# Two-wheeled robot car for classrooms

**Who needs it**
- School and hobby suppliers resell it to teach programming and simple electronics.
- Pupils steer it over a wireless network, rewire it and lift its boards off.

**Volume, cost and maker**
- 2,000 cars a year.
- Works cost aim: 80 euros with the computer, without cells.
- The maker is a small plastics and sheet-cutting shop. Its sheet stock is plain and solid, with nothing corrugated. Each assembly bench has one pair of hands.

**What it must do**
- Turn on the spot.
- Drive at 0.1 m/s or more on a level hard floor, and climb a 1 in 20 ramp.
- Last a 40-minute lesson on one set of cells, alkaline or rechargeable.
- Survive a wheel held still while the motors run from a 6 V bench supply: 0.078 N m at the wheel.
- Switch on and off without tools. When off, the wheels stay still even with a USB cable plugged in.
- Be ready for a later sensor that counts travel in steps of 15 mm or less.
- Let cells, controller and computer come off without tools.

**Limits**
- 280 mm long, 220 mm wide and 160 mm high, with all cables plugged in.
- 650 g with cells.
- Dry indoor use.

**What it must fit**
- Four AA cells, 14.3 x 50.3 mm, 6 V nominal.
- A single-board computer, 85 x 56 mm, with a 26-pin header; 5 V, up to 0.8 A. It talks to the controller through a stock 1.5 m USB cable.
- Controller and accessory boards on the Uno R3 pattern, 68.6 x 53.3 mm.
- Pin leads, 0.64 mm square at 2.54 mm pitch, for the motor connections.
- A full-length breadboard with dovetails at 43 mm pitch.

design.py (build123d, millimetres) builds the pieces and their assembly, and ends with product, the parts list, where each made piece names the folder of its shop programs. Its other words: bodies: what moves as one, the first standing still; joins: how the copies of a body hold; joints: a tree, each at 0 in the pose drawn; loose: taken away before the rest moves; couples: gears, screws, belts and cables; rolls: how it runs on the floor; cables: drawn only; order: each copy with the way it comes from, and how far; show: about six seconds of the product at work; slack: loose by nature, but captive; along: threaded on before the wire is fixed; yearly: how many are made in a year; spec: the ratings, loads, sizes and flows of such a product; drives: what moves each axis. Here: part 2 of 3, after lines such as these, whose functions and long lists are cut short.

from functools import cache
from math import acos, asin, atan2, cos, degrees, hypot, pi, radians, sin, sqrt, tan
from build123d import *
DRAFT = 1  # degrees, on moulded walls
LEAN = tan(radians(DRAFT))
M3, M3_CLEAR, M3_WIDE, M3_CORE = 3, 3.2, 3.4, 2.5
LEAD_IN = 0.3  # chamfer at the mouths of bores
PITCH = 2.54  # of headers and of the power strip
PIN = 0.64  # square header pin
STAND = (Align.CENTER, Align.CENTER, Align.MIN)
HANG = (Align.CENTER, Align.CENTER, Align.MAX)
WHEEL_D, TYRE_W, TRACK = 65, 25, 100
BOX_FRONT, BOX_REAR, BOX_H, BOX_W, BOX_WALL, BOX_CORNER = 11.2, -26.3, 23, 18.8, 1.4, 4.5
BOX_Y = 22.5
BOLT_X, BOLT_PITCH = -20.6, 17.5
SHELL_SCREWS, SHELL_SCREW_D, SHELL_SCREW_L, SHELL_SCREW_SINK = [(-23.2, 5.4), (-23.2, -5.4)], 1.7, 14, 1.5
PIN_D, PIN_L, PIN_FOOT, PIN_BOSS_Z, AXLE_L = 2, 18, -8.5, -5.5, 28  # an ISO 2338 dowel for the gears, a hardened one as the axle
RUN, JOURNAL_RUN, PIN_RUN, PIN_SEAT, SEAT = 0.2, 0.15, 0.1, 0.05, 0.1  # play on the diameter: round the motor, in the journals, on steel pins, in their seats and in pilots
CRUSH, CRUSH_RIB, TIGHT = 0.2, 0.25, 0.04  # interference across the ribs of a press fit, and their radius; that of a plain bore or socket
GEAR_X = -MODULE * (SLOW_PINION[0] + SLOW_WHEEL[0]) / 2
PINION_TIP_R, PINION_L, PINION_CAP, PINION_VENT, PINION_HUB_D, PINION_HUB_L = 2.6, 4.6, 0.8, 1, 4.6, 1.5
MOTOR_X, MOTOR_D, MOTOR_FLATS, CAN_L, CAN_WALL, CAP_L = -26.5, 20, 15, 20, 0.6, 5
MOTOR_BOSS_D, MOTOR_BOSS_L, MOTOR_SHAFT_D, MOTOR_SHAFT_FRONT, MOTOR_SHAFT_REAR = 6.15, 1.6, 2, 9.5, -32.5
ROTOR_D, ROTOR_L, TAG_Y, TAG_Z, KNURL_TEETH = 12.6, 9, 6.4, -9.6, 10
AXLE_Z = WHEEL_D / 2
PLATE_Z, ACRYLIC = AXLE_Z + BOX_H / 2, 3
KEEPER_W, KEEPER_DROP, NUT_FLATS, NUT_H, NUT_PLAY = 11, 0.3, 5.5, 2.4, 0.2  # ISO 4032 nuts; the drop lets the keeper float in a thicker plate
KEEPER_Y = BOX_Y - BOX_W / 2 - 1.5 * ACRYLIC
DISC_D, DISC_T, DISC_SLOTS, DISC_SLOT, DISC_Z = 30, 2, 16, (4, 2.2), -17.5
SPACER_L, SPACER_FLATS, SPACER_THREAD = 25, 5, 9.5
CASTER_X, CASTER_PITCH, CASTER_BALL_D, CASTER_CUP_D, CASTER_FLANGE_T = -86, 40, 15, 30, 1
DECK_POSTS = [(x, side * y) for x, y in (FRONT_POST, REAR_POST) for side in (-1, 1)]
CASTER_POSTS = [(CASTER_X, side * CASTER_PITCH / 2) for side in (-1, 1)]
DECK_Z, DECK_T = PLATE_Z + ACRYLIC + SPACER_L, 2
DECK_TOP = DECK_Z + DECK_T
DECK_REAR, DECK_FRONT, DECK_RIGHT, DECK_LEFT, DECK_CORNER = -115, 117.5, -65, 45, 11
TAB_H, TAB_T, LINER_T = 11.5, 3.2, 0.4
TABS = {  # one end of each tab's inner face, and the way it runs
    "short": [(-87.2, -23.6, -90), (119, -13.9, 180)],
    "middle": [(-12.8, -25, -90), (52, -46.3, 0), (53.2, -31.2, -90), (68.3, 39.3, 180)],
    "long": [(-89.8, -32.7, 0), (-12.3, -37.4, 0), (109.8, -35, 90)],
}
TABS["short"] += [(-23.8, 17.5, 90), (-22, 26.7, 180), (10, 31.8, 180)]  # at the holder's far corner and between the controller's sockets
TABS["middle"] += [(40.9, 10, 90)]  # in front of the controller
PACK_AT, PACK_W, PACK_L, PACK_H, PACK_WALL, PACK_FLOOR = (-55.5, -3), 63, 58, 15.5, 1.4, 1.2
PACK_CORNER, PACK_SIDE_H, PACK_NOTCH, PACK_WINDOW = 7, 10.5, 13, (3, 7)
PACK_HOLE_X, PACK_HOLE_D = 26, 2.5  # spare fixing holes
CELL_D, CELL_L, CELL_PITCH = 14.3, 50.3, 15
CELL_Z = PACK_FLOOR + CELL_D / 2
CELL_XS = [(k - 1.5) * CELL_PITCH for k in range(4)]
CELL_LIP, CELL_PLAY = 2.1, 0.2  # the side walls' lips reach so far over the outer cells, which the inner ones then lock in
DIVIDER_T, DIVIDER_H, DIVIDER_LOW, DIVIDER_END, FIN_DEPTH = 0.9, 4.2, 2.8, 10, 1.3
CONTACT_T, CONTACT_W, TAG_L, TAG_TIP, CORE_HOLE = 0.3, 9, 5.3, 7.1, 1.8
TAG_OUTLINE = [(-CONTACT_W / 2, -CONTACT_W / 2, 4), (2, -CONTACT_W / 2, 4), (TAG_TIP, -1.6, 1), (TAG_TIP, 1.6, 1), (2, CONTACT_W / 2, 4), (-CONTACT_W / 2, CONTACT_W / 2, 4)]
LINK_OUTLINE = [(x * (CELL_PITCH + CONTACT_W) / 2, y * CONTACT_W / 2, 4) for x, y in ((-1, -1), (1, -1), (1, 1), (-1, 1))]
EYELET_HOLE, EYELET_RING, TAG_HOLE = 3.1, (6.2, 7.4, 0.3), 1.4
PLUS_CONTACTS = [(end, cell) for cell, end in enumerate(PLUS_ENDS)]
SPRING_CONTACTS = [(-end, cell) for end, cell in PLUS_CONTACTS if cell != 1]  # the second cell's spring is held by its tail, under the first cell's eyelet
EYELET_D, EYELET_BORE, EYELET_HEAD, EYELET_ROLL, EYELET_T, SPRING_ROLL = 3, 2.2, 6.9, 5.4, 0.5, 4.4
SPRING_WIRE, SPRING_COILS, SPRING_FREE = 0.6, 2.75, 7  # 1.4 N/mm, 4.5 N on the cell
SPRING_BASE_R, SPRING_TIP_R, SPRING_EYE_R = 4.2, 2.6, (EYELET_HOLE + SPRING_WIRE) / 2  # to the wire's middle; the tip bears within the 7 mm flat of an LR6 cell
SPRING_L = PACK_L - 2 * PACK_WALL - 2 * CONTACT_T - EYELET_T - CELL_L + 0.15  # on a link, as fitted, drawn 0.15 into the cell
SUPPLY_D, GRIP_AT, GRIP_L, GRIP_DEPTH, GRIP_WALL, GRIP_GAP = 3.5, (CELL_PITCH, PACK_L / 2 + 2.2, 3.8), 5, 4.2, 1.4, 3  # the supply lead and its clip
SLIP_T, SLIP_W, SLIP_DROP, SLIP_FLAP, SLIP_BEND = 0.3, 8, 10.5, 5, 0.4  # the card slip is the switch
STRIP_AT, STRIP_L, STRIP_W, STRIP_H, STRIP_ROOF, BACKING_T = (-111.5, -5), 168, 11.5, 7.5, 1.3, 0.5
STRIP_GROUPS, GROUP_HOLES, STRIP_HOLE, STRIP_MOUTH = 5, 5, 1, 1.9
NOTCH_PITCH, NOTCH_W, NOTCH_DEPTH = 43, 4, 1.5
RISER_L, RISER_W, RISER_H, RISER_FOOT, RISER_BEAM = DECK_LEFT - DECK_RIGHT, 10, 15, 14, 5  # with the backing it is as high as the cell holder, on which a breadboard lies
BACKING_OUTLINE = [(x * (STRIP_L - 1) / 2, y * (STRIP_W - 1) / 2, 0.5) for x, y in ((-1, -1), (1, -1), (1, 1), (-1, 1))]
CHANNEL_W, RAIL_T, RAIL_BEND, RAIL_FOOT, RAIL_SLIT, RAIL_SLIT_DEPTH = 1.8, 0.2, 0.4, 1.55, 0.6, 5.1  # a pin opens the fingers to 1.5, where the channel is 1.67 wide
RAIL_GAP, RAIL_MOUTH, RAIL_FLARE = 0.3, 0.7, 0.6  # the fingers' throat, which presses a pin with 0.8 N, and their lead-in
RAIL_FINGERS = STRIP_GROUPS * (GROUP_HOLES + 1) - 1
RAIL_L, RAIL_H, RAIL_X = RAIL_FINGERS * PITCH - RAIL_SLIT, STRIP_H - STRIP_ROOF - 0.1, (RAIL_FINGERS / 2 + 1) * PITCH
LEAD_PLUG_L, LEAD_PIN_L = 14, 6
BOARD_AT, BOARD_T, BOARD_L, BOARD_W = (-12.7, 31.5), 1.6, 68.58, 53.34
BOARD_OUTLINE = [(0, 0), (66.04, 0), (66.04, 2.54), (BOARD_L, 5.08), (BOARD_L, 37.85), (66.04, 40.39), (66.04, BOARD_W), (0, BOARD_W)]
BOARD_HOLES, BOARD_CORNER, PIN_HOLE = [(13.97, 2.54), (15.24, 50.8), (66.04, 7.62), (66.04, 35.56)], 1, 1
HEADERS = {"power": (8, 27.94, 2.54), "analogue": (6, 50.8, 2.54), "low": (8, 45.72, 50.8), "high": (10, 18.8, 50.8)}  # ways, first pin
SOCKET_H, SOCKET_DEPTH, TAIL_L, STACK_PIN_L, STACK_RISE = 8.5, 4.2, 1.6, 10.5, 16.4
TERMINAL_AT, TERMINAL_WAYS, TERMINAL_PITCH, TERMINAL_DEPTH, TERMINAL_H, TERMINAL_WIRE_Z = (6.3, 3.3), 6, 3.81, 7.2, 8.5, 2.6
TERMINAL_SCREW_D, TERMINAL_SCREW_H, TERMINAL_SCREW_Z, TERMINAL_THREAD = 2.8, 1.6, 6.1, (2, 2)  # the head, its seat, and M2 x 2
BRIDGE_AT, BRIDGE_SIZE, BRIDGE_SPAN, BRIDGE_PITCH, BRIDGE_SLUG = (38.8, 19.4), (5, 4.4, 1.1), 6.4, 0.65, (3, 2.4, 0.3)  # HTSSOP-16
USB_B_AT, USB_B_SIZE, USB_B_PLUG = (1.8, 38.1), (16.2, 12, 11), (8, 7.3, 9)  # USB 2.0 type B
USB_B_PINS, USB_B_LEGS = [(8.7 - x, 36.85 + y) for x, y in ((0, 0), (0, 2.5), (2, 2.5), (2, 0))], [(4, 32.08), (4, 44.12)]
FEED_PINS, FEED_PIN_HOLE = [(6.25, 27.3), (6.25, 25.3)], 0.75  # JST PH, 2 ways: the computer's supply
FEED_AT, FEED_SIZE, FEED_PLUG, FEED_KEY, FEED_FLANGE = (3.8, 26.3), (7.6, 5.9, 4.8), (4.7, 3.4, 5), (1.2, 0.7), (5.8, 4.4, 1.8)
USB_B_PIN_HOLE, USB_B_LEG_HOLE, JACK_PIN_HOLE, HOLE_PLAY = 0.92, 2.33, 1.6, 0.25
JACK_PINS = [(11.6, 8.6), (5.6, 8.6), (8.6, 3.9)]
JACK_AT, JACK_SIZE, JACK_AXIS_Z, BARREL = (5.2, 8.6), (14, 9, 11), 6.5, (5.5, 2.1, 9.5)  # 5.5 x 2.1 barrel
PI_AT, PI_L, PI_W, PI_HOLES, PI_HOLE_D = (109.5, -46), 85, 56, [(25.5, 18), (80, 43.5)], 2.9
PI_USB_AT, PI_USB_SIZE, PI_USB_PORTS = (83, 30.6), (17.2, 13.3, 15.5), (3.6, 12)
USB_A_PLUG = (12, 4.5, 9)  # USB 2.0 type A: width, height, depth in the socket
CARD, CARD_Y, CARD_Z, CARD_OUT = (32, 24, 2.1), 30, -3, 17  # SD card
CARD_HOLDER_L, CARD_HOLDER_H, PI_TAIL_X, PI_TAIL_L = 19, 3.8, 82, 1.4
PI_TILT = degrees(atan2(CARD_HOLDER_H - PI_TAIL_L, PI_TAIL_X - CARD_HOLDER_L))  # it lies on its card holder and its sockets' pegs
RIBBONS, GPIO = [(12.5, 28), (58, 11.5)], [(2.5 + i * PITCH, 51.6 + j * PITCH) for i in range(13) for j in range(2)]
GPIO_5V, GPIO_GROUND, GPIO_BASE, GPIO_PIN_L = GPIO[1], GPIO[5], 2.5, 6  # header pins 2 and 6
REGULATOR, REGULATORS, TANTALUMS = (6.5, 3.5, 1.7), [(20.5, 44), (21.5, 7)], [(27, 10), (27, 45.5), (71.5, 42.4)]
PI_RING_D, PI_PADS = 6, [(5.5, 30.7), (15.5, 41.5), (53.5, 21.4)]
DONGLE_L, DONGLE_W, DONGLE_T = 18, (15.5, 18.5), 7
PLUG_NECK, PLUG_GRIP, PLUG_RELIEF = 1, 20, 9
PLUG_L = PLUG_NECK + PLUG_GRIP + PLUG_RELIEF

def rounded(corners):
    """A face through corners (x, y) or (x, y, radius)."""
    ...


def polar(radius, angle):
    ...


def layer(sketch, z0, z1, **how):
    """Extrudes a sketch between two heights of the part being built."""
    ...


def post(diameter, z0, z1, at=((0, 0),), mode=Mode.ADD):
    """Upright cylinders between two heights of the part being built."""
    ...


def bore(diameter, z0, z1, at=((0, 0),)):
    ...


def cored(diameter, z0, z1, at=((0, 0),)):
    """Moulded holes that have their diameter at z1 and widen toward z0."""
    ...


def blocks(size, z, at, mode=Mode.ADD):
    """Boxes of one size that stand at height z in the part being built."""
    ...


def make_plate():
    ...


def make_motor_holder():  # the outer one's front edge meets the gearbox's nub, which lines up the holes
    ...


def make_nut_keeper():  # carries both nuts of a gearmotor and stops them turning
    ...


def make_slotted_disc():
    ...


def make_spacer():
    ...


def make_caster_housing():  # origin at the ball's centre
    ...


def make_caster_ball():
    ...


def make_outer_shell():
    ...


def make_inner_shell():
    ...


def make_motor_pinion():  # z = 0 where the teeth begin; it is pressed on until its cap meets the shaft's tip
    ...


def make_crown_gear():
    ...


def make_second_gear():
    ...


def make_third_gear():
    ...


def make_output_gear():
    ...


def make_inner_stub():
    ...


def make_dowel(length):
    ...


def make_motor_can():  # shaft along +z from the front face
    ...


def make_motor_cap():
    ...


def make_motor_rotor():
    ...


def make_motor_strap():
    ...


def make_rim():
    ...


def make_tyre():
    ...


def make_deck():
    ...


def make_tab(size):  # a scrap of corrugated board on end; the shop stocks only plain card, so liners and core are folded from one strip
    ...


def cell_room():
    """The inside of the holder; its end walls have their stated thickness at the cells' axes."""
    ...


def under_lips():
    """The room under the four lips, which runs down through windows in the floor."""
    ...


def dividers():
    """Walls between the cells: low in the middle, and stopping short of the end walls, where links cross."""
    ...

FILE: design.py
@cache
def make_cell_holder():
    inside, (ring_in, ring_out, ring_depth) = PACK_L / 2 - PACK_WALL, EYELET_RING
    lip = CELL_XS[-1] + CELL_D / 2 - CELL_LIP
    with BuildPart() as opening:
        add(cell_room())
        with BuildSketch(Plane.XZ), Locations((0, PACK_FLOOR)):  # between the lips
            Trapezoid(2 * (lip + 4 * LEAN), PACK_H, 90 + DRAFT, align=(Align.CENTER, Align.MIN))
        extrude(amount=PACK_L, both=True, mode=Mode.INTERSECT)
        with BuildSketch(Plane.XY.offset(PACK_FLOOR)):  # full width between the lips
            Rectangle(3 * CELL_PITCH + CELL_D + 2 * CELL_PLAY, PACK_NOTCH)
        extrude(amount=PACK_H, taper=-0.6 * DRAFT)
    with BuildPart() as holder:
        with BuildSketch(Plane.XZ) as end:
            Trapezoid(PACK_W, PACK_H, 90 - DRAFT, align=(Align.CENTER, Align.MIN))
            fillet(end.vertices().group_by(Axis.Y)[-1], PACK_CORNER)
        extrude(amount=PACK_L / 2, both=True)
        add([opening.part, under_lips()], mode=Mode.SUBTRACT)
        with BuildSketch(Plane.YZ):  # the side walls are low between the lips, for a finger
            Polygon((-PACK_NOTCH / 2 - 0.5, PACK_SIDE_H), (PACK_NOTCH / 2 + 0.5, PACK_SIDE_H), (PACK_NOTCH / 2 + 3.5, PACK_H), (-PACK_NOTCH / 2 - 3.5, PACK_H), align=None)
        extrude(amount=PACK_W, both=True, mode=Mode.SUBTRACT)
        add(dividers())
        with BuildSketch(Plane.XY.offset(PACK_FLOOR)), Locations((-CELL_PITCH, inside), (CELL_PITCH, inside)):  # fins that fence off the middle link
            Rectangle(DIVIDER_T + 0.3, 2 * FIN_DEPTH)
        extrude(amount=PACK_H - PACK_FLOOR - 0.5, taper=0.6 * DRAFT)
        cored(PACK_HOLE_D, 0, PACK_FLOOR, [(-PACK_HOLE_X, 0), (PACK_HOLE_X, 0)])
        for end, cell in PLUS_CONTACTS + SPRING_CONTACTS:
            with Locations(Location((CELL_XS[cell], end * PACK_L / 2, CELL_Z), (-90 * end, 0, 0))):
                Hole(EYELET_HOLE / 2, PACK_WALL + 1)
            with BuildSketch(Plane.XZ.offset(-end * PACK_L / 2)), Locations((CELL_XS[cell], CELL_Z)):
                Circle(ring_out / 2)
                if (end, cell) != PLUS_CONTACTS[0]:  # that one is sunk, as it also grips a spring's tail
                    Circle(ring_in / 2, mode=Mode.SUBTRACT)
            extrude(amount=end * ring_depth, mode=Mode.SUBTRACT)
        blocks((PACK_WINDOW[0], 2 * PACK_WALL + 1, PACK_WINDOW[1]), PACK_FLOOR + 1.5, [(0, -PACK_L / 2)], Mode.SUBTRACT)
        with Locations(Plane.XZ.offset(-PACK_L / 2)), Locations((CELL_XS[3], CELL_Z - TAG_L)):  # way out for the red core
            Hole(CORE_HOLE / 2, PACK_WALL + 1)
        with BuildSketch(Plane.XZ.offset(-PACK_L / 2)), Locations((GRIP_AT[0], GRIP_AT[2])), GridLocations(0, GRIP_GAP + GRIP_WALL, 1, 2):
            RectangleRounded(GRIP_L, GRIP_WALL, 0.4)  # two jaws that squeeze the supply lead's sheath
        extrude(amount=-GRIP_DEPTH, taper=0.6 * DRAFT)
    return holder.part


@cache
def make_cell_link():
    with BuildPart() as link:
        layer(rounded(LINK_OUTLINE), 0, CONTACT_T)
        bore(EYELET_HOLE, 0, CONTACT_T, [(-CELL_PITCH / 2, 0), (CELL_PITCH / 2, 0)])
    return link.part


@cache
def make_solder_tag():
    with BuildPart() as tag:
        layer(rounded(TAG_OUTLINE), 0, CONTACT_T)
        bore(EYELET_HOLE, 0, CONTACT_T)
        bore(TAG_HOLE, 0, CONTACT_T, [(TAG_L, 0)])
    return tag.part


def eyelet(grip, head, roll):
    """A tubular rivet as set: z = 0 under its head, the rolled end below."""
    with BuildPart() as rivet:
        post(roll, -grip - EYELET_T, -grip)
        fillet(rivet.edges().group_by(Axis.Z)[0], EYELET_T - 0.1)
        post(EYELET_D, -grip, 0)
        post(head, 0, EYELET_T)
        with Locations(Plane.XY.offset(-grip - EYELET_T).rotated((180, 0, 0))):
            CounterSinkHole(EYELET_BORE / 2, EYELET_BORE / 2 + 0.5)
    return rivet.part


@cache
def make_eyelet():  # its head is a positive contact
    return eyelet(PACK_WALL + CONTACT_T, EYELET_HEAD, EYELET_ROLL)


@cache
def make_spring_eyelet():  # put in from outside, and rolled over the spring's eye by a punch that passes the smallest coil
    return eyelet(PACK_WALL + CONTACT_T + SPRING_WIRE, EYELET_ROLL, SPRING_ROLL)


def wound(stations, centre=0):
    """Points along a wire that winds about (centre, 0), evenly from station to station of (turns, radius, height)."""
    points = []
    for first, last in zip(stations, stations[1:]):
        steps = round(12 * (last[0] - first[0]))
        for k in range(steps):
            turns, radius, z = [a + (b - a) * k / steps for a, b in zip(first, last)]
            points.append(Vector(*polar(radius, 2 * pi * turns), z + SPRING_WIRE / 2) + (centre, 0, 0))
    return points


def conical_spring(eye, start, length):
    """From the points of its eye the wire runs into a flat half coil at `start` turns, rises, and ends in another."""
    rise, top = start + 0.5, length - SPRING_WIRE
    coils = wound([(start, SPRING_BASE_R, 0), (rise, SPRING_BASE_R, 0), (rise + SPRING_COILS, SPRING_TIP_R, top), (rise + SPRING_COILS + 0.6, SPRING_TIP_R, top)])
    with BuildPart() as spring:
        with BuildLine():
            wire = Spline(*eye, *coils)
        with BuildSketch(Plane(wire @ 0, z_dir=wire % 0)):
            Circle(SPRING_WIRE / 2)
        sweep()
    return spring.part


@cache
def make_cell_spring():  # its base winds in to an eye, which the eyelet clamps
    return conical_spring(wound([(-1.25, SPRING_EYE_R, 0), (-0.6, SPRING_EYE_R, 0), (0, SPRING_BASE_R, 0)]), 0, SPRING_L)


@cache
def make_link_spring():  # its tail runs to an eye under the neighbouring cell's positive contact
    start = -0.25 - asin((SPRING_BASE_R - SPRING_EYE_R) / CELL_PITCH) / (2 * pi)
    eye = wound([(start - 0.75, SPRING_EYE_R, 0), (start + 1 / 12, SPRING_EYE_R, 0)], -CELL_PITCH)
    base = Vector(*polar(SPRING_BASE_R, 2 * pi * start), SPRING_WIRE / 2)
    return conical_spring(eye + [eye[-1] + (base - eye[-1]) * k / 10 for k in range(1, 10)], start, SPRING_L + CONTACT_T)


@cache
def make_cell():
    with BuildPart() as cell:
        post(CELL_D, 0, CELL_L - 1.2)
        chamfer(cell.edges().filter_by(GeomType.CIRCLE), 0.4)
        post(5.1, 0, CELL_L)
    return cell.part


@cache
def make_slip():  # the tongue hangs down from z = 0, the flap lies toward -y
    with BuildPart() as slip:
        with BuildSketch(Plane.YZ) as section:
            Polygon((0, -SLIP_DROP), (SLIP_T, -SLIP_DROP), (SLIP_T, SLIP_T), (-SLIP_FLAP, SLIP_T), (-SLIP_FLAP, 0), (0, 0), align=None)
            fillet(section.vertices().sort_by_distance((SLIP_T, SLIP_T, 0))[0], SLIP_BEND + SLIP_T)
            fillet(section.vertices().sort_by_distance((0, 0, 0))[0], SLIP_BEND)
        extrude(amount=SLIP_W / 2, both=True)
    return slip.part


# ---------------------------------------------------------------- power strip
def strip_hole(half, group, hole, row):
    """A hole of the strip: half and row are -1 or 1; groups and holes count from the middle."""
    return half * (1.5 + group * (GROUP_HOLES + 1) + hole) * PITCH, row * PITCH / 2


RAILS = [(half * RAIL_X, row * PITCH / 2) for half in (-1, 1) for row in (-1, 1)]
NOTCHES = [(k - 1.5) * NOTCH_PITCH for k in range(4)]


@cache
def make_strip_body():
    depth, side = STRIP_H - STRIP_ROOF, STRIP_W / 2 - 2
    holes = [strip_hole(half, g, k, row) for half in (-1, 1) for g in range(STRIP_GROUPS) for k in range(GROUP_HOLES) for row in (-1, 1)]
    with BuildPart() as funnel:
        with BuildSketch(Plane.XY.offset(STRIP_H)):
            Rectangle(STRIP_MOUTH, STRIP_MOUTH)
        with BuildSketch(Plane.XY.offset(STRIP_H - STRIP_ROOF / 2)):
            Rectangle(STRIP_HOLE, STRIP_HOLE)
        loft()
        blocks((STRIP_HOLE, STRIP_HOLE, STRIP_ROOF), depth, [(0, 0)])
    with BuildPart() as strip:
        with BuildSketch():
            Rectangle(STRIP_L, STRIP_W)
        extrude(amount=STRIP_H, taper=DRAFT)
        fillet(strip.edges().group_by(Axis.Z)[-1], 0.6)
        with BuildSketch():  # four channels for the rails, and pockets that keep the walls even
            with Locations(*RAILS):
                Rectangle(RAIL_L + 0.4, CHANNEL_W)
            ends = [-STRIP_L / 2 - 1.8, *NOTCHES, STRIP_L / 2 + 1.8]
            for x0, x1 in zip(ends, ends[1:]):
                with Locations(((x0 + x1) / 2, side), ((x0 + x1) / 2, -side)):
                    Rectangle(x1 - x0 - NOTCH_W - 2.6, 1.3)
            with GridLocations(STRIP_L - 8, 0, 2, 1):
                Rectangle(5.2, 3.8)
            Rectangle(2.6, 3.8)
        extrude(amount=depth, taper=0.6 * DRAFT, mode=Mode.SUBTRACT)
        with BuildSketch():  # dovetail notches that take a breadboard from above
            with Locations(*[(x, -STRIP_W / 2 - 0.5) for x in NOTCHES]):
                Trapezoid(NOTCH_W - 0.8, NOTCH_DEPTH + 0.5, 102, align=(Align.CENTER, Align.MIN))
        extrude(amount=STRIP_H + 1, taper=-DRAFT, mode=Mode.SUBTRACT)
        with Locations(*holes):
            add(funnel.part, mode=Mode.SUBTRACT)
    return strip.part


def rail_corners():
    """Corners of the middle line of a rail's section, from the foot up one finger."""
    return [(RAIL_FOOT / 2, RAIL_T / 2), ((RAIL_GAP + RAIL_T) / 2, RAIL_H - RAIL_FLARE), ((RAIL_MOUTH + RAIL_T) / 2, RAIL_H)]


@cache
def make_strip_rail():  # a U of spring fingers, one pair under each hole
    with BuildPart() as rail:
        with BuildSketch(Plane.YZ):
            with BuildLine():
                FilletPolyline(*[(-y, z) for y, z in reversed(rail_corners())], *rail_corners(), radius=RAIL_BEND + RAIL_T / 2)
                offset(amount=RAIL_T / 2, side=Side.BOTH)
            make_face()
            Rectangle(2 * CHANNEL_W, RAIL_H, align=(Align.CENTER, Align.MIN), mode=Mode.INTERSECT)
        extrude(amount=RAIL_L / 2, both=True)
        with Locations((0, 0, RAIL_H)), GridLocations(PITCH, 0, RAIL_FINGERS - 1, 1):
            Box(RAIL_SLIT, 2 * CHANNEL_W, RAIL_SLIT_DEPTH, align=HANG, mode=Mode.SUBTRACT)
    return rail.part


@cache
def make_strip_backing():
    with BuildPart() as backing:
        layer(rounded(BACKING_OUTLINE), 0, BACKING_T)
    return backing.part


@cache
def make_strip_riser():  # a flat profile stood on edge, on three feet
    gap = (RISER_L - 3 * RISER_FOOT) / 2
    with BuildPart() as riser:
        Box(RISER_L, RISER_W, RISER_H, align=STAND)
        blocks((gap, RISER_W, RISER_H - RISER_BEAM), 0, [(side * (gap + RISER_FOOT) / 2, 0) for side in (-1, 1)], Mode.SUBTRACT)
    return riser.part


@cache
def make_lead_plug():  # one-way 2.54 housing with its pin
    with BuildPart() as plug:
        Box(PITCH - 0.04, PITCH - 0.04, LEAD_PLUG_L, align=STAND)
        blocks((0.8, 1.4, 2.4), 4, [(PITCH / 2, 0)], Mode.SUBTRACT)
        bore(1.6, LEAD_PLUG_L - 3, LEAD_PLUG_L)
        Box(PIN, PIN, LEAD_PIN_L, align=HANG)
        chamfer(plug.edges().group_by(Axis.Z)[0], 0.15)
    return plug.part


# ---------------------------------------------------------------- controller and shield
def header_pins(name):
    ways, x, y = HEADERS[name]
    return [(x + k * PITCH, y) for k in range(ways)]


def terminal_pins():
    return [(TERMINAL_AT[0], TERMINAL_AT[1] + k * TERMINAL_PITCH) for k in range(TERMINAL_WAYS)]


@cache
def bare_board():
    with BuildPart() as board:
        with BuildSketch() as outline:
            Polygon(*BOARD_OUTLINE, align=None)
            fillet(outline.vertices(), BOARD_CORNER)
        extrude(amount=BOARD_T)
        bore(M3_CLEAR, 0, BOARD_T, BOARD_HOLES)
        bore(PIN_HOLE, 0, BOARD_T, [pin for name in HEADERS for pin in header_pins(name)])
    return board.part


@cache
def make_controller_board():
    with BuildPart() as board:
        add(bare_board())
        bore(USB_B_PIN_HOLE, 0, BOARD_T, USB_B_PINS)
        bore(USB_B_LEG_HOLE, 0, BOARD_T, USB_B_LEGS)
        bore(JACK_PIN_HOLE, 0, BOARD_T, JACK_PINS)
        bore(FEED_PIN_HOLE, 0, BOARD_T, FEED_PINS)
    return board.part


@cache
def make_shield_board():
    with BuildPart() as board:
        add(bare_board())
        bore(1.1, 0, BOARD_T, terminal_pins())
    return board.part


def ways_at(ways):
    return [(k * PITCH, 0) for k in range(ways)]


@cache
def make_socket(ways):  # 2.54 mm socket strip; z = 0 on the board, first way at the origin
    with BuildPart() as socket:
        blocks((ways * PITCH, PITCH - 0.04, SOCKET_H), 0, [((ways - 1) * PITCH / 2, 0)])
        blocks((1.5, 1.5, 0.8), SOCKET_H - 0.8, ways_at(ways), Mode.SUBTRACT)
        blocks((PIN, PIN - TIGHT, SOCKET_DEPTH), SOCKET_H - SOCKET_DEPTH, ways_at(ways), Mode.SUBTRACT)
    return socket.part


@cache
def make_stacking_pin():
    with BuildPart() as pin:
        Box(PIN, PIN, BOARD_T + STACK_PIN_L, align=HANG)
        chamfer(pin.edges().group_by(Axis.Z)[0], 0.15)
    return pin.part


@cache
def make_short_socket(ways):
    with BuildPart() as socket:
        add(make_socket(ways))
        blocks((PIN, PIN, BOARD_T + TAIL_L), -BOARD_T - TAIL_L, ways_at(ways))
    return socket.part


@cache
def make_terminal_block():  # ways along y, wires enter from -x
    ways = [(0, k * TERMINAL_PITCH) for k in range(TERMINAL_WAYS)]
    half = TERMINAL_DEPTH / 2
    with BuildPart() as block:
        with BuildSketch(Plane.XZ.offset(TERMINAL_PITCH / 2)):
            Polygon((-half, 0), (half, 0), (half, 5.4), (half - 1.4, TERMINAL_H), (-half + 1.4, TERMINAL_H), (-half, 5.4), align=None)
        extrude(amount=-TERMINAL_WAYS * TERMINAL_PITCH)
        bore(TERMINAL_SCREW_D, TERMINAL_SCREW_Z, TERMINAL_H, ways)
        bore(TERMINAL_THREAD[0], TERMINAL_WIRE_Z, TERMINAL_H, ways)
        blocks((5, 2.4, 2.8), TERMINAL_WIRE_Z - 1.4, [(-half + 2.5, y) for _, y in ways], Mode.SUBTRACT)
        blocks((1.2, 1.6, 4.6), 1, [(half - 0.6, y) for _, y in ways], Mode.SUBTRACT)
        post(0.9, -BOARD_T - TAIL_L, 0, ways)
    return block.part


@cache
def make_terminal_screw():
    thread, length = TERMINAL_THREAD
    with BuildPart() as screw:
        post(thread, -length, 0)
        post(TERMINAL_SCREW_D - 0.1, 0, TERMINAL_SCREW_H)
        chamfer(screw.edges().group_by(Axis.Z)[-1], 0.2)
        blocks((TERMINAL_SCREW_D, 0.5, 0.6), TERMINAL_SCREW_H - 0.6, [(0, 0)], Mode.SUBTRACT)
    return screw.part


@cache
def make_bridge_chip():
    _, width, height = BRIDGE_SIZE
    with BuildPart() as chip:
        Box(*BRIDGE_SIZE, align=STAND)
        chamfer(chip.edges().group_by(Axis.Z)[-1], 0.2)
        with GridLocations(BRIDGE_PITCH, 0, 8, 1):  # gull-wing leads
            Box(0.25, BRIDGE_SPAN, 0.15, align=STAND)
            Box(0.25, width + 1, height / 2, align=STAND)
        Box(*BRIDGE_SLUG, align=STAND, mode=Mode.SUBTRACT)
    return chip.part


@cache
def make_bridge_slug():
    with BuildPart() as slug:
        Box(*BRIDGE_SLUG, align=STAND)
    return slug.part


def tails(hole, pins, origin):
    """Solder tails of the connector being built, which reach the deck as the headers' do."""
    post(hole - HOLE_PLAY, -BOARD_T - TAIL_L, 0, [(x - origin[0], y - origin[1]) for x, y in pins])


@cache
def make_usb_socket():  # type B, mouth toward -x
    length, _, height = USB_B_SIZE
    with BuildPart() as socket:
        Box(*USB_B_SIZE, align=STAND)
        with Locations((-length / 2, 0, height / 2)):
            Box(USB_B_PLUG[2], USB_B_PLUG[0], USB_B_PLUG[1] - TIGHT, align=(Align.MIN, Align.CENTER, Align.CENTER), mode=Mode.SUBTRACT)
        tails(USB_B_PIN_HOLE, USB_B_PINS, USB_B_AT)
        tails(USB_B_LEG_HOLE, USB_B_LEGS, USB_B_AT)
    return socket.part


@cache
def make_feed_socket():  # mouth toward -x, with a slot for the plug's key
    length, _, height = FEED_SIZE
    width, thick, depth = FEED_PLUG
    with BuildPart() as socket:
        Box(*FEED_SIZE, align=STAND)
        blocks((depth, width - TIGHT, thick), (height - thick) / 2, [((depth - length) / 2, 0)], Mode.SUBTRACT)
        blocks((depth, FEED_KEY[0] + RUN, height), height / 2, [((depth - length) / 2, 0)], Mode.SUBTRACT)
        tails(FEED_PIN_HOLE, FEED_PINS, FEED_AT)
    return socket.part


@cache
def make_power_jack():  # mouth toward -x
    length, width, height = JACK_SIZE
    outer, inner, depth = BARREL
    with BuildPart() as jack:
        with BuildSketch(Plane.YZ):
            Rectangle(width, JACK_AXIS_Z, align=(Align.CENTER, Align.MIN))
            with Locations((0, JACK_AXIS_Z)):
                Circle(width / 2 - 0.3)
        extrude(amount=length / 2, both=True)
        blocks((3.4, width, height), 0, [(1.7 - length / 2, 0)])
        with BuildSketch(Plane.YZ.offset(-length / 2)), Locations((0, JACK_AXIS_Z)):
            Circle((outer - TIGHT) / 2)
            Circle(inner / 2 - 0.05, mode=Mode.SUBTRACT)
        extrude(amount=depth, mode=Mode.SUBTRACT)
        blocks((2.4, 1.6, 3), 0, [(x - JACK_AT[0], y - JACK_AT[1]) for x, y in JACK_PINS[::2]])  # the rear and side lugs
        tails(JACK_PIN_HOLE, JACK_PINS, JACK_AT)
    return jack.part


# ---------------------------------------------------------------- plugs: z = 0 at the socket's mouth, the cable toward +z
@cache
def make_usb_plug(shell_size, grip_size):
    with BuildPart() as plug:
        with BuildSketch(Plane.XY.offset(PLUG_NECK)):
            RectangleRounded(*grip_size, 1.5)
        extrude(amount=PLUG_GRIP)
        chamfer(plug.edges().group_by(Axis.Z)[-1], 1)
        with Locations((0, 0, PLUG_NECK + PLUG_GRIP)):
            Cone(3.4, 2.8, PLUG_RELIEF, align=STAND)
        width, height, depth = shell_size
        blocks((width, height, depth + PLUG_NECK), -depth, [(0, 0)])
        blocks((width - 1, height / 2 - 0.5, depth), -depth, [(0, height / 4 - 0.25)], Mode.SUBTRACT)
    return plug.part


@cache
def make_barrel_plug():
    outer, inner, depth = BARREL
    with BuildPart() as plug:
        post(9, PLUG_NECK, PLUG_NECK + PLUG_GRIP)
        fillet(plug.edges().group_by(Axis.Z)[-1], 1.2)
        for k in range(4):  # ribbed strain relief
            z = PLUG_NECK + PLUG_GRIP + (k + 1) * PLUG_RELIEF / 4
            post(6.8 - 0.5 * k, z - 1.4, z)
        post(4.4, PLUG_NECK, PLUG_L)
        post(outer, -depth, PLUG_NECK)
        bore(inner, -depth, 0)
    return plug.part


@cache
def make_feed_plug():
    width, thick, depth = FEED_PLUG
    with BuildPart() as plug:
        blocks(FEED_PLUG, -depth, [(0, 0)])
        chamfer(plug.edges().group_by(Axis.Z)[0], LEAD_IN)
        blocks((*FEED_KEY, depth - 1), 1 - depth, [(0, (thick + FEED_KEY[1]) / 2)])
        blocks(FEED_FLANGE, 0, [(0, 0)])
        bore(1.4, -1, FEED_FLANGE[2], [(FEED_AT[1] - y, 0) for _, y in FEED_PINS])
    return plug.part


# ---------------------------------------------------------------- computer: z = 0 under its board
def pi_blocks(size, at, z=0, mode=Mode.ADD):
    blocks(size, BOARD_T + z, at, mode)


@cache
def make_computer_board():
    with BuildPart() as board:
        Box(PI_L, PI_W, BOARD_T, align=Align.MIN)
        bore(PI_HOLE_D, 0, BOARD_T, PI_HOLES)
        bore(PIN_HOLE, 0, BOARD_T, GPIO)
        bore(1, 0, BOARD_T, [(4.5 + i * PITCH, 46 + j * PITCH) for i in range(4) for j in range(2)])
        bore(1, 0, BOARD_T, [(53 + i * PITCH, 27.5 + j * PITCH) for i in range(2) for j in range(7)])
    return board.part


@cache
def make_computer_usb():
    length, width, height = PI_USB_SIZE
    x, y = PI_USB_AT
    plug_w, plug_h, depth = USB_A_PLUG
    with BuildPart() as usb:
        pi_blocks(PI_USB_SIZE, [PI_USB_AT])
        fillet(usb.edges().filter_by(Axis.X).group_by(Axis.Z)[-1], 0.6)
        for z in PI_USB_PORTS:
            pi_blocks((depth, plug_w, plug_h - TIGHT), [(x + (length - depth) / 2, y)], z - (plug_h - TIGHT) / 2, Mode.SUBTRACT)
        pi_blocks((6, 1.6, 0.4), [(x + 3, y - 3.2), (x + 3, y + 3.2)], height - 0.4, Mode.SUBTRACT)
        pi_blocks((0.8, 8, 0.3), [(x + length / 2 - 0.4, y)], height)
        for z in (5, 10):
            with Locations((x - length / 2, y, BOARD_T + z)):
                Cylinder(0.5, 9, rotation=(90, 0, 0))
    return usb.part


@cache
def make_computer_network():
    with BuildPart() as jack:
        pi_blocks((21.3, 16, 13.5), [(75.7, 9.8)])
        fillet(jack.edges().filter_by(Axis.X).group_by(Axis.Z)[-1], 0.4)
        pi_blocks((14, 11.8, 7), [(79.4, 9.8)], 4.5, Mode.SUBTRACT)
        pi_blocks((14, 6, 3), [(79.4, 9.8)], 1.5, Mode.SUBTRACT)
        pi_blocks((0.6, 4.6, 0.4), [(65.35, 6), (65.35, 13.6)], 13.1, Mode.SUBTRACT)
    return jack.part


@cache
def make_computer_hdmi():
    with BuildPart() as socket:
        pi_blocks((15, 11.6, 6.2), [(43.8, 4.5)])
        chamfer(socket.edges().filter_by(Axis.Y).group_by(Axis.Z)[0], 1.5)
        fillet(socket.edges().filter_by(Axis.Y).group_by(Axis.Z)[-1], 0.6)
        pi_blocks((13.6, 8, 3.8), [(43.8, 2.7)], 1.7, Mode.SUBTRACT)
        pi_blocks((1.8, 4.5, 1), [(40.3, 3), (47.3, 3)], 5.3, Mode.SUBTRACT)
    return socket.part


@cache
def make_computer_power():
    with BuildPart() as socket:
        pi_blocks((5.6, 7.6, 2.7), [(2.3, 7)])
        fillet(socket.edges().filter_by(Axis.X), 0.7)
        pi_blocks((4, 6.6, 1.8), [(1.5, 7)], 0.45, Mode.SUBTRACT)
        pi_blocks((1.2, 0.8, 1), [(2, 4.8), (2, 9.2)], 2, Mode.SUBTRACT)
    return socket.part


@cache
def make_computer_capacitor():
    with BuildPart() as can:
        post(6.3, BOARD_T + 1, BOARD_T + 7.7, [(13.5, 6.3)])
        fillet(can.edges().group_by(Axis.Z)[-1], 0.5)
        pi_blocks((6.6, 6.6, 1), [(13.5, 6.3)])
    return can.part


@cache
def make_computer_video():
    with BuildPart() as jack:
        pi_blocks((10, 7.5, 13), [(45.5, 50)])
        pi_blocks((10, 2.5, 9.5), [(45.5, 45)])
        pi_blocks((1, 4, 1.5), [(45.5, 49)], 11.5, Mode.SUBTRACT)
        with BuildSketch(Plane.XZ.offset(-53.7)), Locations((45.5, BOARD_T + 8)):
            Circle(4.15)
            Circle(1.7, mode=Mode.SUBTRACT)
        extrude(amount=-9.5)
    return jack.part


@cache
def make_computer_ribbon():  # 15-way ribbon connector, contacts toward -x
    with BuildPart() as connector:
        Box(3, 20.6, 4.6, align=STAND)
        with Locations((-1.5, 0, 0)), GridLocations(0, 1, 1, 15):
            Box(3, 0.4, 0.5, align=STAND)
        blocks((1, 1.2, 3), 1.6, [(-1, -8.8), (-1, 8.8)], Mode.SUBTRACT)
    return connector.part

@cache
def make_computer_chips():  # all that is black on the board, and the card holder under it
    length, width, thick = CARD
    with BuildPart() as chips:
        pi_blocks((12, 12, 1.3), [(40, 27.5)])  # processor under its memory
        pi_blocks((9, 9, 0.9), [(63.5, 31.5)])  # USB hub and network chip
        pi_blocks(REGULATOR, REGULATORS)
        pi_blocks((3, 1.6, 1.1), [(33.5, 46.5), (29, 3.5), (31.5, 7.5), (33.5, 3), (41, 13.5), (45, 13.5), (31.5, 11.5)])
        pi_blocks((3.2, 1.6, 1.3), [(40.5, 36.8), (40.5, 39.3)])
        pi_blocks((1, 0.6, 0.5), [(47.5, 24.5 + k * 1.1) for k in range(8)] + [(35.5 + k * 1.6, 15.5) for k in range(4)] + [(60 + k * 2, 39) for k in range(6)])
        pi_blocks((1.8, 22, 5.4), [(x + 2.4, y) for x, y in RIBBONS])  # ribbon latches
        pi_blocks((13 * PITCH, 2 * PITCH, GPIO_BASE), [(2.5 + 6 * PITCH, 51.6 + PITCH / 2)])
        pi_blocks((PIN, PIN, GPIO_BASE), GPIO, mode=Mode.SUBTRACT)
        pi_blocks((12, 11.5, 10), [(65, 50.2)])  # audio jack
        with BuildSketch(Plane.XZ.offset(-PI_W + 0.1)), Locations((65, BOARD_T + 6.5)):
            Circle(3.3)
            Circle(1.8, mode=Mode.SUBTRACT)
        extrude(amount=-3.5)
        blocks((CARD_HOLDER_L, width + 5, CARD_HOLDER_H), -CARD_HOLDER_H, [(CARD_HOLDER_L / 2, CARD_Y)])
        blocks((length, width - TIGHT, thick), CARD_Z, [(length / 2 - CARD_OUT, CARD_Y)], Mode.SUBTRACT)
        blocks((2, 1, PI_TAIL_L), -PI_TAIL_L, [(PI_TAIL_X - 1, y) for y in (2.5, 17.5, 24, 37.2)])  # the sockets' pegs
    return chips.part


@cache
def make_computer_pins():
    with BuildPart() as pins:
        blocks((PIN, PIN, PI_TAIL_L + BOARD_T + GPIO_BASE + GPIO_PIN_L), -PI_TAIL_L, GPIO)
    return pins.part


@cache
def make_computer_lands():  # gilt rings round the fixing holes, and fiducials
    with BuildPart() as lands:
        post(PI_RING_D, BOARD_T, BOARD_T + 0.1, PI_HOLES)
        bore(PI_HOLE_D, BOARD_T, BOARD_T + 0.1, PI_HOLES)
        post(1.6, BOARD_T, BOARD_T + 0.1, PI_PADS)
    return lands.part


@cache
def make_computer_leads():  # the regulators' tabs and legs, and the video jack's tag
    reach = REGULATOR[1] / 2 + 1
    with BuildPart() as leads:
        pi_blocks((3, 2, 0.8), [(x, y + reach) for x, y in REGULATORS])
        pi_blocks((0.7, 2, 0.8), [(x + k * 2.3, y - reach) for x, y in REGULATORS for k in (-1, 0, 1)])
        pi_blocks((1.6, 2.6, 3), [(39.7, 45.3)])
    return leads.part


@cache
def make_computer_tantalum():
    with BuildPart() as capacitor:
        Box(2.8, 3.5, 1.9, align=STAND)
        chamfer(capacitor.edges().group_by(Axis.Z)[-1], 0.2)
    return capacitor.part


@cache
def make_memory_card():
    length, width, thick = CARD
    with BuildPart() as card:
        with BuildSketch() as outline:
            Rectangle(length, width, align=(Align.MIN, Align.CENTER))
            chamfer(outline.vertices().sort_by_distance((length, width, 0))[0], 4)
            fillet(outline.vertices().group_by(Axis.X)[0], 1)
        extrude(amount=thick)
    return card.part


def dongle_outline(inset):
    near, far = DONGLE_W
    with BuildSketch() as outline:
        with BuildLine():
            Polyline((-far / 2 + inset, DONGLE_L), (-near / 2 + inset, PLUG_NECK), (near / 2 - inset, PLUG_NECK), (far / 2 - inset, DONGLE_L))
            SagittaArc((-far / 2 + inset, DONGLE_L), (far / 2 - inset, DONGLE_L), 1.2)
        make_face()
    return Plane.XZ * outline.sketch


@cache
def make_dongle_case():  # placed like a plug
    with BuildPart() as case:
        extrude(dongle_outline(1.1), amount=DONGLE_T / 2, both=True)
        chamfer(case.edges().filter_by(lambda e: abs(e.center().Y) > DONGLE_T / 2 - 0.01), 0.6)
    return case.part


@cache
def make_dongle_frame():
    with BuildPart() as frame:
        extrude(dongle_outline(0), amount=DONGLE_T / 2 - 0.7, both=True)
        extrude(dongle_outline(1.1), amount=DONGLE_T, both=True, mode=Mode.SUBTRACT)
        width, height, depth = USB_A_PLUG
        blocks((DONGLE_W[0], DONGLE_T - 1.4, PLUG_NECK), 0, [(0, 0)])
        blocks((width, height, depth), -depth, [(0, 0)])
    return frame.part


# ---------------------------------------------------------------- standard parts
@cache
def make_pan_screw(diameter, length, head_d, head_h, point):
    with BuildPart() as screw:
        with BuildSketch(Plane.XZ):
            with BuildLine():
                Polyline((0.29 * head_d, head_h), (0, head_h), (0, -length), (max(diameter / 2 - point, 0.15), -length), (diameter / 2, point - length),
                         (diameter / 2, 0), (head_d / 2, 0), (head_d / 2, 0.43 * head_h))
                SagittaArc((0.29 * head_d, head_h), (head_d / 2, 0.43 * head_h), 0.1 * head_h)
            make_face()
        revolve(axis=Axis.Z)
        with Locations((0, 0, head_h)), PolarLocations(0, 2, 0, 180):
            Box(0.52 * head_d, 0.13 * head_d, 0.6 * head_h, align=HANG, mode=Mode.SUBTRACT)
    return screw.part


def make_m3_screw(length):
    return make_pan_screw(M3, length, 5.6, 2.4, 0.36)


def make_shell_screw():
    return make_pan_screw(SHELL_SCREW_D, SHELL_SCREW_L, 3.2, 1.4, 1.36)


@cache
def make_nut():
    with BuildPart() as nut:
        with BuildSketch():
            RegularPolygon(NUT_FLATS / 2, 6, major_radius=False)
        extrude(amount=NUT_H)
        bore(M3, 0, NUT_H)
    return nut.part


# ---------------------------------------------------------------- where things sit
SIDES = {"right": -1, "left": 1}
FLIP, ALONG_X = Rot(180, 0, 0), Location(Plane.YZ)
gearboxes = [Pos(0, side * BOX_Y, AXLE_Z) * Rot(-90 * side, 0, 0) for side in SIDES.values()]
motors = [box * Pos(MOTOR_X, 0, 0) * ALONG_X for box in gearboxes]
wheels = [box * Pos(0, 0, TRACK / 2 - BOX_Y) for box in gearboxes]
bolts = [box * Pos(BOLT_X, side * BOLT_PITCH / 2, 0) for box in gearboxes for side in (-1, 1)]
caster = Pos(CASTER_X, 0, CASTER_BALL_D / 2)
tabs = {size: [Pos(x, y, DECK_TOP) * Rot(0, 0, angle) * Pos(0, -TAB_T, 0) for x, y, angle in places] for size, places in TABS.items()}
pack = Pos(*PACK_AT, DECK_TOP)
strip = Pos(*STRIP_AT, DECK_TOP + RISER_H + BACKING_T) * Rot(0, 0, 90)
controller = Pos(*BOARD_AT, DECK_TOP + BOARD_T + TAIL_L) * Rot(0, 0, -90)  # on its top face
shield = controller * Pos(0, 0, STACK_RISE)
computer = Pos(*PI_AT, DECK_TOP) * Rot(-PI_TILT, 0, 0) * Rot(0, 0, 90) * Pos(0, 0, CARD_HOLDER_H + CARD_HOLDER_L * tan(radians(PI_TILT)))
usb_ports = [computer * Pos(PI_USB_AT[0] + PI_USB_SIZE[0] / 2, PI_USB_AT[1], BOARD_T + z) * ALONG_X for z in PI_USB_PORTS]
usb_b_mouth = controller * Pos(USB_B_AT[0] - USB_B_SIZE[0] / 2, USB_B_AT[1], USB_B_SIZE[2] / 2) * ALONG_X * Rot(0, 180, 0)
jack_mouth = controller * Pos(JACK_AT[0] - JACK_SIZE[0] / 2, JACK_AT[1], JACK_AXIS_Z) * ALONG_X * Rot(0, 180, 0)
feed_mouth = controller * Pos(FEED_AT[0] - FEED_SIZE[0] / 2, FEED_AT[1], FEED_SIZE[2] / 2) * ALONG_X * Rot(0, 180, 0)
LEAD_HOLES = [(-1, 2, 4, 1), (-1, 2, 2, -1), (1, 2, 4, -1), (1, 3, 1, 1)]  # right red, right black, left red, left black
JUMPER_HOLES = [(-1, 0, 0, 1), (-1, 0, 0, -1), (1, 1, 0, 1), (1, 1, 4, -1)]


def pack_wall(end, x):
    """On the inside of an end wall of the holder, z into the holder."""
    return pack * Pos(x, end * (PACK_L / 2 - PACK_WALL), CELL_Z) * Rot(90 * end, 0, 0)


def contact(end, cell):
    """The seat of a cell's contact: on a link or tag, but at the first cell on the bare wall or on the link spring's eye, and for that spring itself on the bare wall."""
    return pack_wall(end, CELL_XS[cell]) * Pos(0, 0, {(1, 0): 0, (-1, 0): SPRING_WIRE, (-1, 1): 0}.get((end, cell), CONTACT_T))


def in_strip(hole):
    return strip * Pos(*strip_hole(*hole), STRIP_H)


plus_faces = [contact(end, cell) * Pos(0, 0, EYELET_T + SLIP_T * (cell == 3)) for end, cell in PLUS_CONTACTS]  # the slip lies on the last, clear of a breadboard
# Both tags point at the floor, 6 mm from the middle link and its eyelets; the negative one lies outside the wall
solder_tags = [pack_wall(1, CELL_XS[cell]) * Pos(0, 0, z) * Rot(0, 0, -90) for cell, z in ((0, -PACK_WALL - CONTACT_T), (3, 0))]

if __name__ == "__main__":
    assembly = Compound(children=[
        Pos(0, 0, PLATE_Z) * make_plate(),  # Plate-1
        *[Pos(BOLT_X, side * BOX_Y + y, AXLE_Z) * Rot(90, 0, 0) * make_motor_holder() for side in SIDES.values() for y in (-BOX_W / 2, BOX_W / 2 + ACRYLIC)],  # Motor holder
        *[Pos(BOLT_X, side * KEEPER_Y + ACRYLIC / 2, AXLE_Z) * Rot(90, 0, 0) * make_nut_keeper() for side in SIDES.values()],  # Nut keeper
        *[bolt * Pos(0, 0, BOX_W / 2 + ACRYLIC) * make_m3_screw(30) for bolt in bolts],  # Motor screw
        *[bolt * FLIP * Pos(0, 0, BOX_W / 2 + ACRYLIC) * make_nut() for bolt in bolts],  # Nut
        *[Pos(x, y, PLATE_Z + ACRYLIC) * make_spacer() for x, y in DECK_POSTS],  # Spacer
        *[Pos(x, y, PLATE_Z - SPACER_L) * make_spacer() for x, y in CASTER_POSTS],  # Spacer
        *[Pos(x, y, PLATE_Z) * FLIP * make_m3_screw(10) for x, y in DECK_POSTS],  # Chassis screw
        *[Pos(x, y, PLATE_Z + ACRYLIC) * make_m3_screw(10) for x, y in CASTER_POSTS],  # Chassis screw
        *[Pos(x, y, DECK_TOP) * make_m3_screw(10) for x, y in DECK_POSTS],  # Chassis screw
        *[Pos(x, y, PLATE_Z - SPACER_L - CASTER_FLANGE_T) * FLIP * make_m3_screw(6) for x, y in CASTER_POSTS],  # Caster screw
        caster * make_caster_housing(),  # Caster housing-1
        caster * make_caster_ball(),  # Caster ball-1
        *[box * FLIP * make_inner_shell() for box in gearboxes],  # Inner shell
        *[box * make_outer_shell() for box in gearboxes],  # Outer shell
        *[box * FLIP * Pos(x, y, BOX_W / 2 - SHELL_SCREW_SINK) * make_shell_screw() for box in gearboxes for x, y in SHELL_SCREWS],  # Shell screw
        *[box * Pos(GEAR_X, 0, PIN_FOOT) * make_dowel(PIN_L) for box in gearboxes],  # Gear pin
        *[box * Pos(0, 0, -AXLE_L / 2) * make_dowel(AXLE_L) for box in gearboxes],  # Axle
        *[box * Pos(GEAR_X, 0, 0) * make_crown_gear() for box in gearboxes],  # Crown gear
        *[box * make_second_gear() for box in gearboxes],  # Second gear
        *[box * Pos(GEAR_X, 0, 0) * make_third_gear() for box in gearboxes],  # Third gear
        *[box * make_output_gear() for box in gearboxes],  # Output gear
        *[box * FLIP * make_inner_stub() for box in gearboxes],  # Inner stub
        *[box * Pos(0, 0, DISC_Z) * make_slotted_disc() for box in gearboxes],  # Slotted disc
        *[box * make_motor_strap() for box in gearboxes],  # Motor strap
        *[motor * make_motor_can() for motor in motors],  # Motor can
        *[motor * make_motor_cap() for motor in motors],  # Motor cap
        *[motor * make_motor_rotor() for motor in motors],  # Motor rotor
        *[motor * Pos(0, 0, MOTOR_SHAFT_FRONT - PINION_L) * make_motor_pinion() for motor in motors],  # Motor pinion
        *[wheel * make_rim() for wheel in wheels],  # Rim
        *[wheel * make_tyre() for wheel in wheels],  # Tyre
        Pos(0, 0, DECK_Z) * make_deck(),  # Deck-1
        *[tab * make_tab("short") for tab in tabs["short"]],  # Short tab
        *[tab * make_tab("middle") for tab in tabs["middle"]],  # Middle tab
        *[tab * make_tab("long") for tab in tabs["long"]],  # Long tab
        pack * make_cell_holder(),  # Cell holder-1
        *[pack_wall(end, x) * make_cell_link() for end, x in ((1, 0), (-1, CELL_PITCH))],  # Cell link
        *[tag * make_solder_tag() for tag in solder_tags],  # Solder tag
        *[contact(end, cell) * make_eyelet() for end, cell in PLUS_CONTACTS],  # Eyelet
        *[contact(end, cell) * Pos(0, 0, -PACK_WALL - CONTACT_T) * FLIP * make_spring_eyelet() for end, cell in SPRING_CONTACTS],  # Spring eyelet
        *[contact(end, cell) * make_cell_spring() for end, cell in SPRING_CONTACTS],  # Cell spring
        contact(-1, 1) * make_link_spring(),  # Link spring-1
        *[face * FLIP * Pos(0, 0, -CELL_L) * make_cell() for face in plus_faces],  # Cell
        pack * Pos(CELL_XS[3], PACK_L / 2 - PACK_WALL - CONTACT_T - EYELET_T, PACK_H) * Rot(0, 0, 180) * make_slip(),  # Slip-1
        strip * make_strip_body(),  # Strip body-1
        *[strip * Pos(x, y, 0) * make_strip_rail() for x, y in RAILS],  # Strip rail
        strip * Pos(0, 0, -BACKING_T) * make_strip_backing(),  # Strip backing-1
        Pos(STRIP_AT[0], (DECK_LEFT + DECK_RIGHT) / 2, DECK_TOP) * Rot(0, 0, 90) * make_strip_riser(),  # Strip riser-1
        *[in_strip(hole) * make_lead_plug() for hole in LEAD_HOLES],  # Lead plug
        controller * Pos(0, 0, -BOARD_T) * make_controller_board(),  # Controller board-1
        controller * Pos(*HEADERS["analogue"][1:]) * make_short_socket(6),  # Socket 6-1
        *[controller * Pos(*HEADERS[name][1:]) * make_short_socket(8) for name in ("power", "low")],  # Socket 8
        controller * Pos(*HEADERS["high"][1:]) * make_short_socket(10),  # Socket 10-1
        controller * Pos(*USB_B_AT) * make_usb_socket(),  # USB socket-1
        controller * Pos(*JACK_AT) * make_power_jack(),  # Power jack-1
        controller * Pos(*FEED_AT) * make_feed_socket(),  # Feed socket-1
        shield * Pos(0, 0, -BOARD_T) * make_shield_board(),  # Shield board-1
        shield * Pos(*HEADERS["analogue"][1:]) * make_socket(6),  # Stacking header 6-1
        *[shield * Pos(*HEADERS[name][1:]) * make_socket(8) for name in ("power", "low")],  # Stacking header 8
        shield * Pos(*HEADERS["high"][1:]) * make_socket(10),  # Stacking header 10-1
        *[shield * Pos(*pin) * make_stacking_pin() for name in HEADERS for pin in header_pins(name)],  # Stacking pin
        shield * Pos(*BRIDGE_AT) * make_bridge_chip(),  # Bridge chip-1
        shield * Pos(*BRIDGE_AT) * make_bridge_slug(),  # Bridge slug-1
        shield * Pos(*TERMINAL_AT) * make_terminal_block(),  # Terminal block-1
        *[shield * Pos(*pin, TERMINAL_SCREW_Z) * make_terminal_screw() for pin in terminal_pins()],  # Terminal screw
        computer * make_computer_board(),  # Computer board-1
        computer * make_computer_chips(),  # Computer chips-1
        computer * make_computer_pins(),  # Computer pins-1
        computer * make_computer_lands(),  # Computer lands-1
        computer * make_computer_leads(),  # Computer leads-1
        computer * make_computer_usb(),  # Computer USB-1
        computer * make_computer_network(),  # Computer network-1
        computer * make_computer_hdmi(),  # Computer HDMI-1
        computer * make_computer_power(),  # Computer power-1
        computer * make_computer_capacitor(),  # Computer capacitor-1
        computer * make_computer_video(),  # Computer video-1
        *[computer * Pos(x, y, BOARD_T) * make_computer_ribbon() for x, y in RIBBONS],  # Computer ribbon
        *[computer * Pos(x, y, BOARD_T) * make_computer_tantalum() for x, y in TANTALUMS],  # Computer tantalum
        computer * Pos(-CARD_OUT, CARD_Y, CARD_Z) * make_memory_card(),  # Memory card-1
        usb_ports[1] * make_dongle_case(),  # Dongle case-1
        usb_ports[1] * make_dongle_frame(),  # Dongle frame-1
        usb_ports[0] * make_usb_plug(USB_A_PLUG, (15.5, 7.6)),  # USB A plug-1
        usb_b_mouth * make_usb_plug(USB_B_PLUG, (11.5, 10.5)),  # USB B plug-1
        jack_mouth * make_barrel_plug(),  # Barrel plug-1
        feed_mouth * make_feed_plug(),  # Feed plug-1
    ])


# ---------------------------------------------------------------- cables
def point(place, *local):
    return tuple((place * Pos(*local)).position)


def way(place, *local):
    return tuple((Vector(point(place, *local)) - place.position).normalized())


def cable(diameter, finish, points, start=None, end=None):
    """A cable on the frame through these points; it leaves and arrives along start and end."""
    ways = [(Vector(b) - Vector(a)).normalized() for a, b in zip(points, points[1:])]
    ways = [start or ways[0], *[(a + b).normalized() for a, b in zip(ways, ways[1:])], end or ways[-1]]
    return {"d": diameter, "finish": finish, "through": [["frame", list(p), list(w)] for p, w in zip(points, ways)]}


UP, DOWN, FORWARD, BACK, LEFT, RIGHT = (0, 0, 1), (0, 0, -1), (1, 0, 0), (-1, 0, 0), (0, 1, 0), (0, -1, 0)
USB_HANK = [
    (79, 88, 81), (72, 98, 88), (62, 97, 96), (53, 86, 102), (46, 72, 106), (40, 48, 108), (45, 23, 106), (54, -4, 103), (56, -20, 103),
    (52, -31, 103), (42, -36, 103), (33, -34, 104), (24, -16, 104), (29, 3, 104), (32, 24, 107), (31, 44, 110), (33, 62, 114), (38, 70, 119),
    (46, 72, 116), (53, 66, 115), (50, 54, 114), (45, 40, 113), (42, 21, 111), (50, 1, 108), (52, -17, 108), (48, -32, 107), (37, -36, 109),
    (26, -31, 110), (20, -18, 110), (22, -2, 110), (27, 16, 111), (26, 34, 113), (21, 43, 117), (19, 51, 123), (22, 58, 129), (29, 64, 129),
    (38, 62, 126), (41, 51, 119), (38, 33, 116), (39, 14, 116), (45, 1, 114), (46, -13, 113), (40, -22, 112), (31, -24, 110), (26, -20, 112),
    (28, -6, 113), (30, 13, 114), (31, 32, 117), (30, 45, 123), (30, 54, 131), (34, 58, 133), (41, 58, 129), (45, 48, 121), (42, 31, 119),
    (45, 15, 119), (52, 6, 118), (56, -5, 115), (55, -18, 114), (51, -31, 114), (44, -36, 113), (35, -36, 114), (28, -29, 116), (25, -9, 117),
    (28, 10, 118), (29, 27, 120), (29, 37, 128), (31, 47, 136), (35, 50, 140), (39, 48, 140), (41, 39, 136), (44, 25, 130), (47, 18, 123),
    (52, 12, 116), (57, -3, 111), (60, -16, 109), (60, -32, 109), (57, -41, 111), (49, -44, 114), (41, -40, 117), (35, -30, 118), (31, -17, 120),
    (31, -7, 122), (35, 8, 125), (36, 20, 128), (35, 35, 131), (37, 45, 134), (38, 45, 134), (34, 39, 125), (32, 16, 123), (27, 6, 122),
    (24, -10, 123), (24, -23, 125), (28, -32, 125), (35, -34, 125), (42, -29, 123), (49, -17, 122), (49, -5, 122), (44, 9, 122), (41, 20, 125),
    (45, 36, 123), (52, 50, 126), (60, 67, 127), (59, 81, 118), (49, 82, 107), (40, 87, 100), (28, 80, 87),
]
TIE = [(59, 27, 110), (49, 25, 110), (41, 25, 103), (30, 25, 104), (24, 24, 111), (25, 21, 120), (30, 20, 127), (37, 18, 131), (45, 18, 130), (49, 21, 122), (48, 24, 112)]
SUPPLY_LOOP = [(-50, 34, 80.5), (-59, 40, 83), (-65, 52, 85), (-57, 64, 86), (-39, 75, 88), (-24, 84, 88), (-12, 82, 85)]  # passes under a breadboard
FEED_RUN = [(18, 42.5, 76), (26, 43, 74.8), (38, 42, 74.8), (46.5, 36, 74.8), (50.5, 26, 74.8), (57, 12, 74.8), (60.5, -5, 74.8), (60.5, -28, 74.8)]  # on the deck and under the computer
LEAD_TIE = [(0.6, 3.6), (6, 3.8), (8, 1.5), (6.5, -1.8), (2, -2.1)]  # half the tie that holds the motor leads to the plate
JUMPER_ARCHES = [
    [(-108, -8, 107), (-96, -1, 121), (-79, 9, 128), (-57, 18, 129), (-35, 26, 121), (-17, 35, 109), (-6, 38, 98)],
    [(-106, -7, 106), (-95, 1, 118), (-79, 10, 126), (-58, 19, 127), (-35, 28, 120), (-14, 38, 109), (0, 39, 98)],
    [(-110, 17, 107), (-100, 20, 118), (-82, 25, 126), (-58, 34, 126), (-35, 42, 119), (-14, 46, 107), (3, 42, 98)],
    [(-107, 27, 105), (-96, 31, 116), (-73, 33, 122), (-48, 38, 121), (-30, 47, 113), (-10, 49, 104), (7, 43, 97)],
]
LEAD_LOOPS = [
    [(-121, -20, 48), (-128, -30, 85), (-127, -39, 107), (-121, -45, 119), (-114, -48, 118)],
    [(-118, -16, 44), (-123, -27, 79), (-124, -42, 101), (-121, -49, 113), (-114, -47, 117)],
    [(-119, 22, 50), (-124, 31, 91), (-126, 28, 107), (-120, 32, 116), (-112, 38, 116)],
    [(-113, 30, 38), (-117, 66, 46), (-121, 74, 84), (-120, 74, 100), (-118, 66, 111), (-114, 54, 116)],
]


def motor_lead(k):
    """From a solder tag of the motor back under the plate, up behind the deck and down into its plug."""
    side, red = (-1, 1)[k // 2], k % 2 == 0
    tag = point(motors[k // 2], -side * TAG_Y * (1 if red else -1), TAG_Z, -CAN_L - CAP_L + 2.5)
    y, z = side * (9 if red else 6.5), 40 if red else 37.5
    tied = [(CASTER_X + x, side * (3.6 if red else 2), PLATE_Z - 0.8) for x in (3, -3)]
    under = [(-62, y, (tag[2] + z) / 2), *tied, (-104, y + side * 3, z)]
    top = point(in_strip(LEAD_HOLES[k]), 0, 0, LEAD_PLUG_L - 1)
    return cable(1.4, "red plastic" if red else "black plastic", [tag, *under, *LEAD_LOOPS[k], top], end=DOWN)


def jumper(k):
    """From a rail of the strip over the cells to one of the four motor terminals."""
    terminal = point(shield, TERMINAL_AT[0] - 1, terminal_pins()[2 + k][1], TERMINAL_WIRE_Z)
    return cable(1.5, "black plastic", [point(in_strip(JUMPER_HOLES[k])), *JUMPER_ARCHES[k], terminal], UP, RIGHT)


def feed_core(k):
    """From the feed plug along the deck to the tail of a header pin under the computer: 24 AWG, red to pin 2, black to pin 6."""
    start = point(feed_mouth, FEED_AT[1] - FEED_PINS[k][1], 0, FEED_FLANGE[2])
    run = [Vector(p) for p in FEED_RUN]
    beside = [p + (after - p).cross(Vector(UP)).normalized() * 0.7 * (2 * k - 1) for p, after in zip(run, [*run[1:], run[-1] + RIGHT])]
    tail = point(computer, *(GPIO_5V, GPIO_GROUND)[k], -PI_TAIL_L)
    return cable(1.3, ("red plastic", "black plastic")[k], [start, *map(tuple, beside), tail], LEFT)
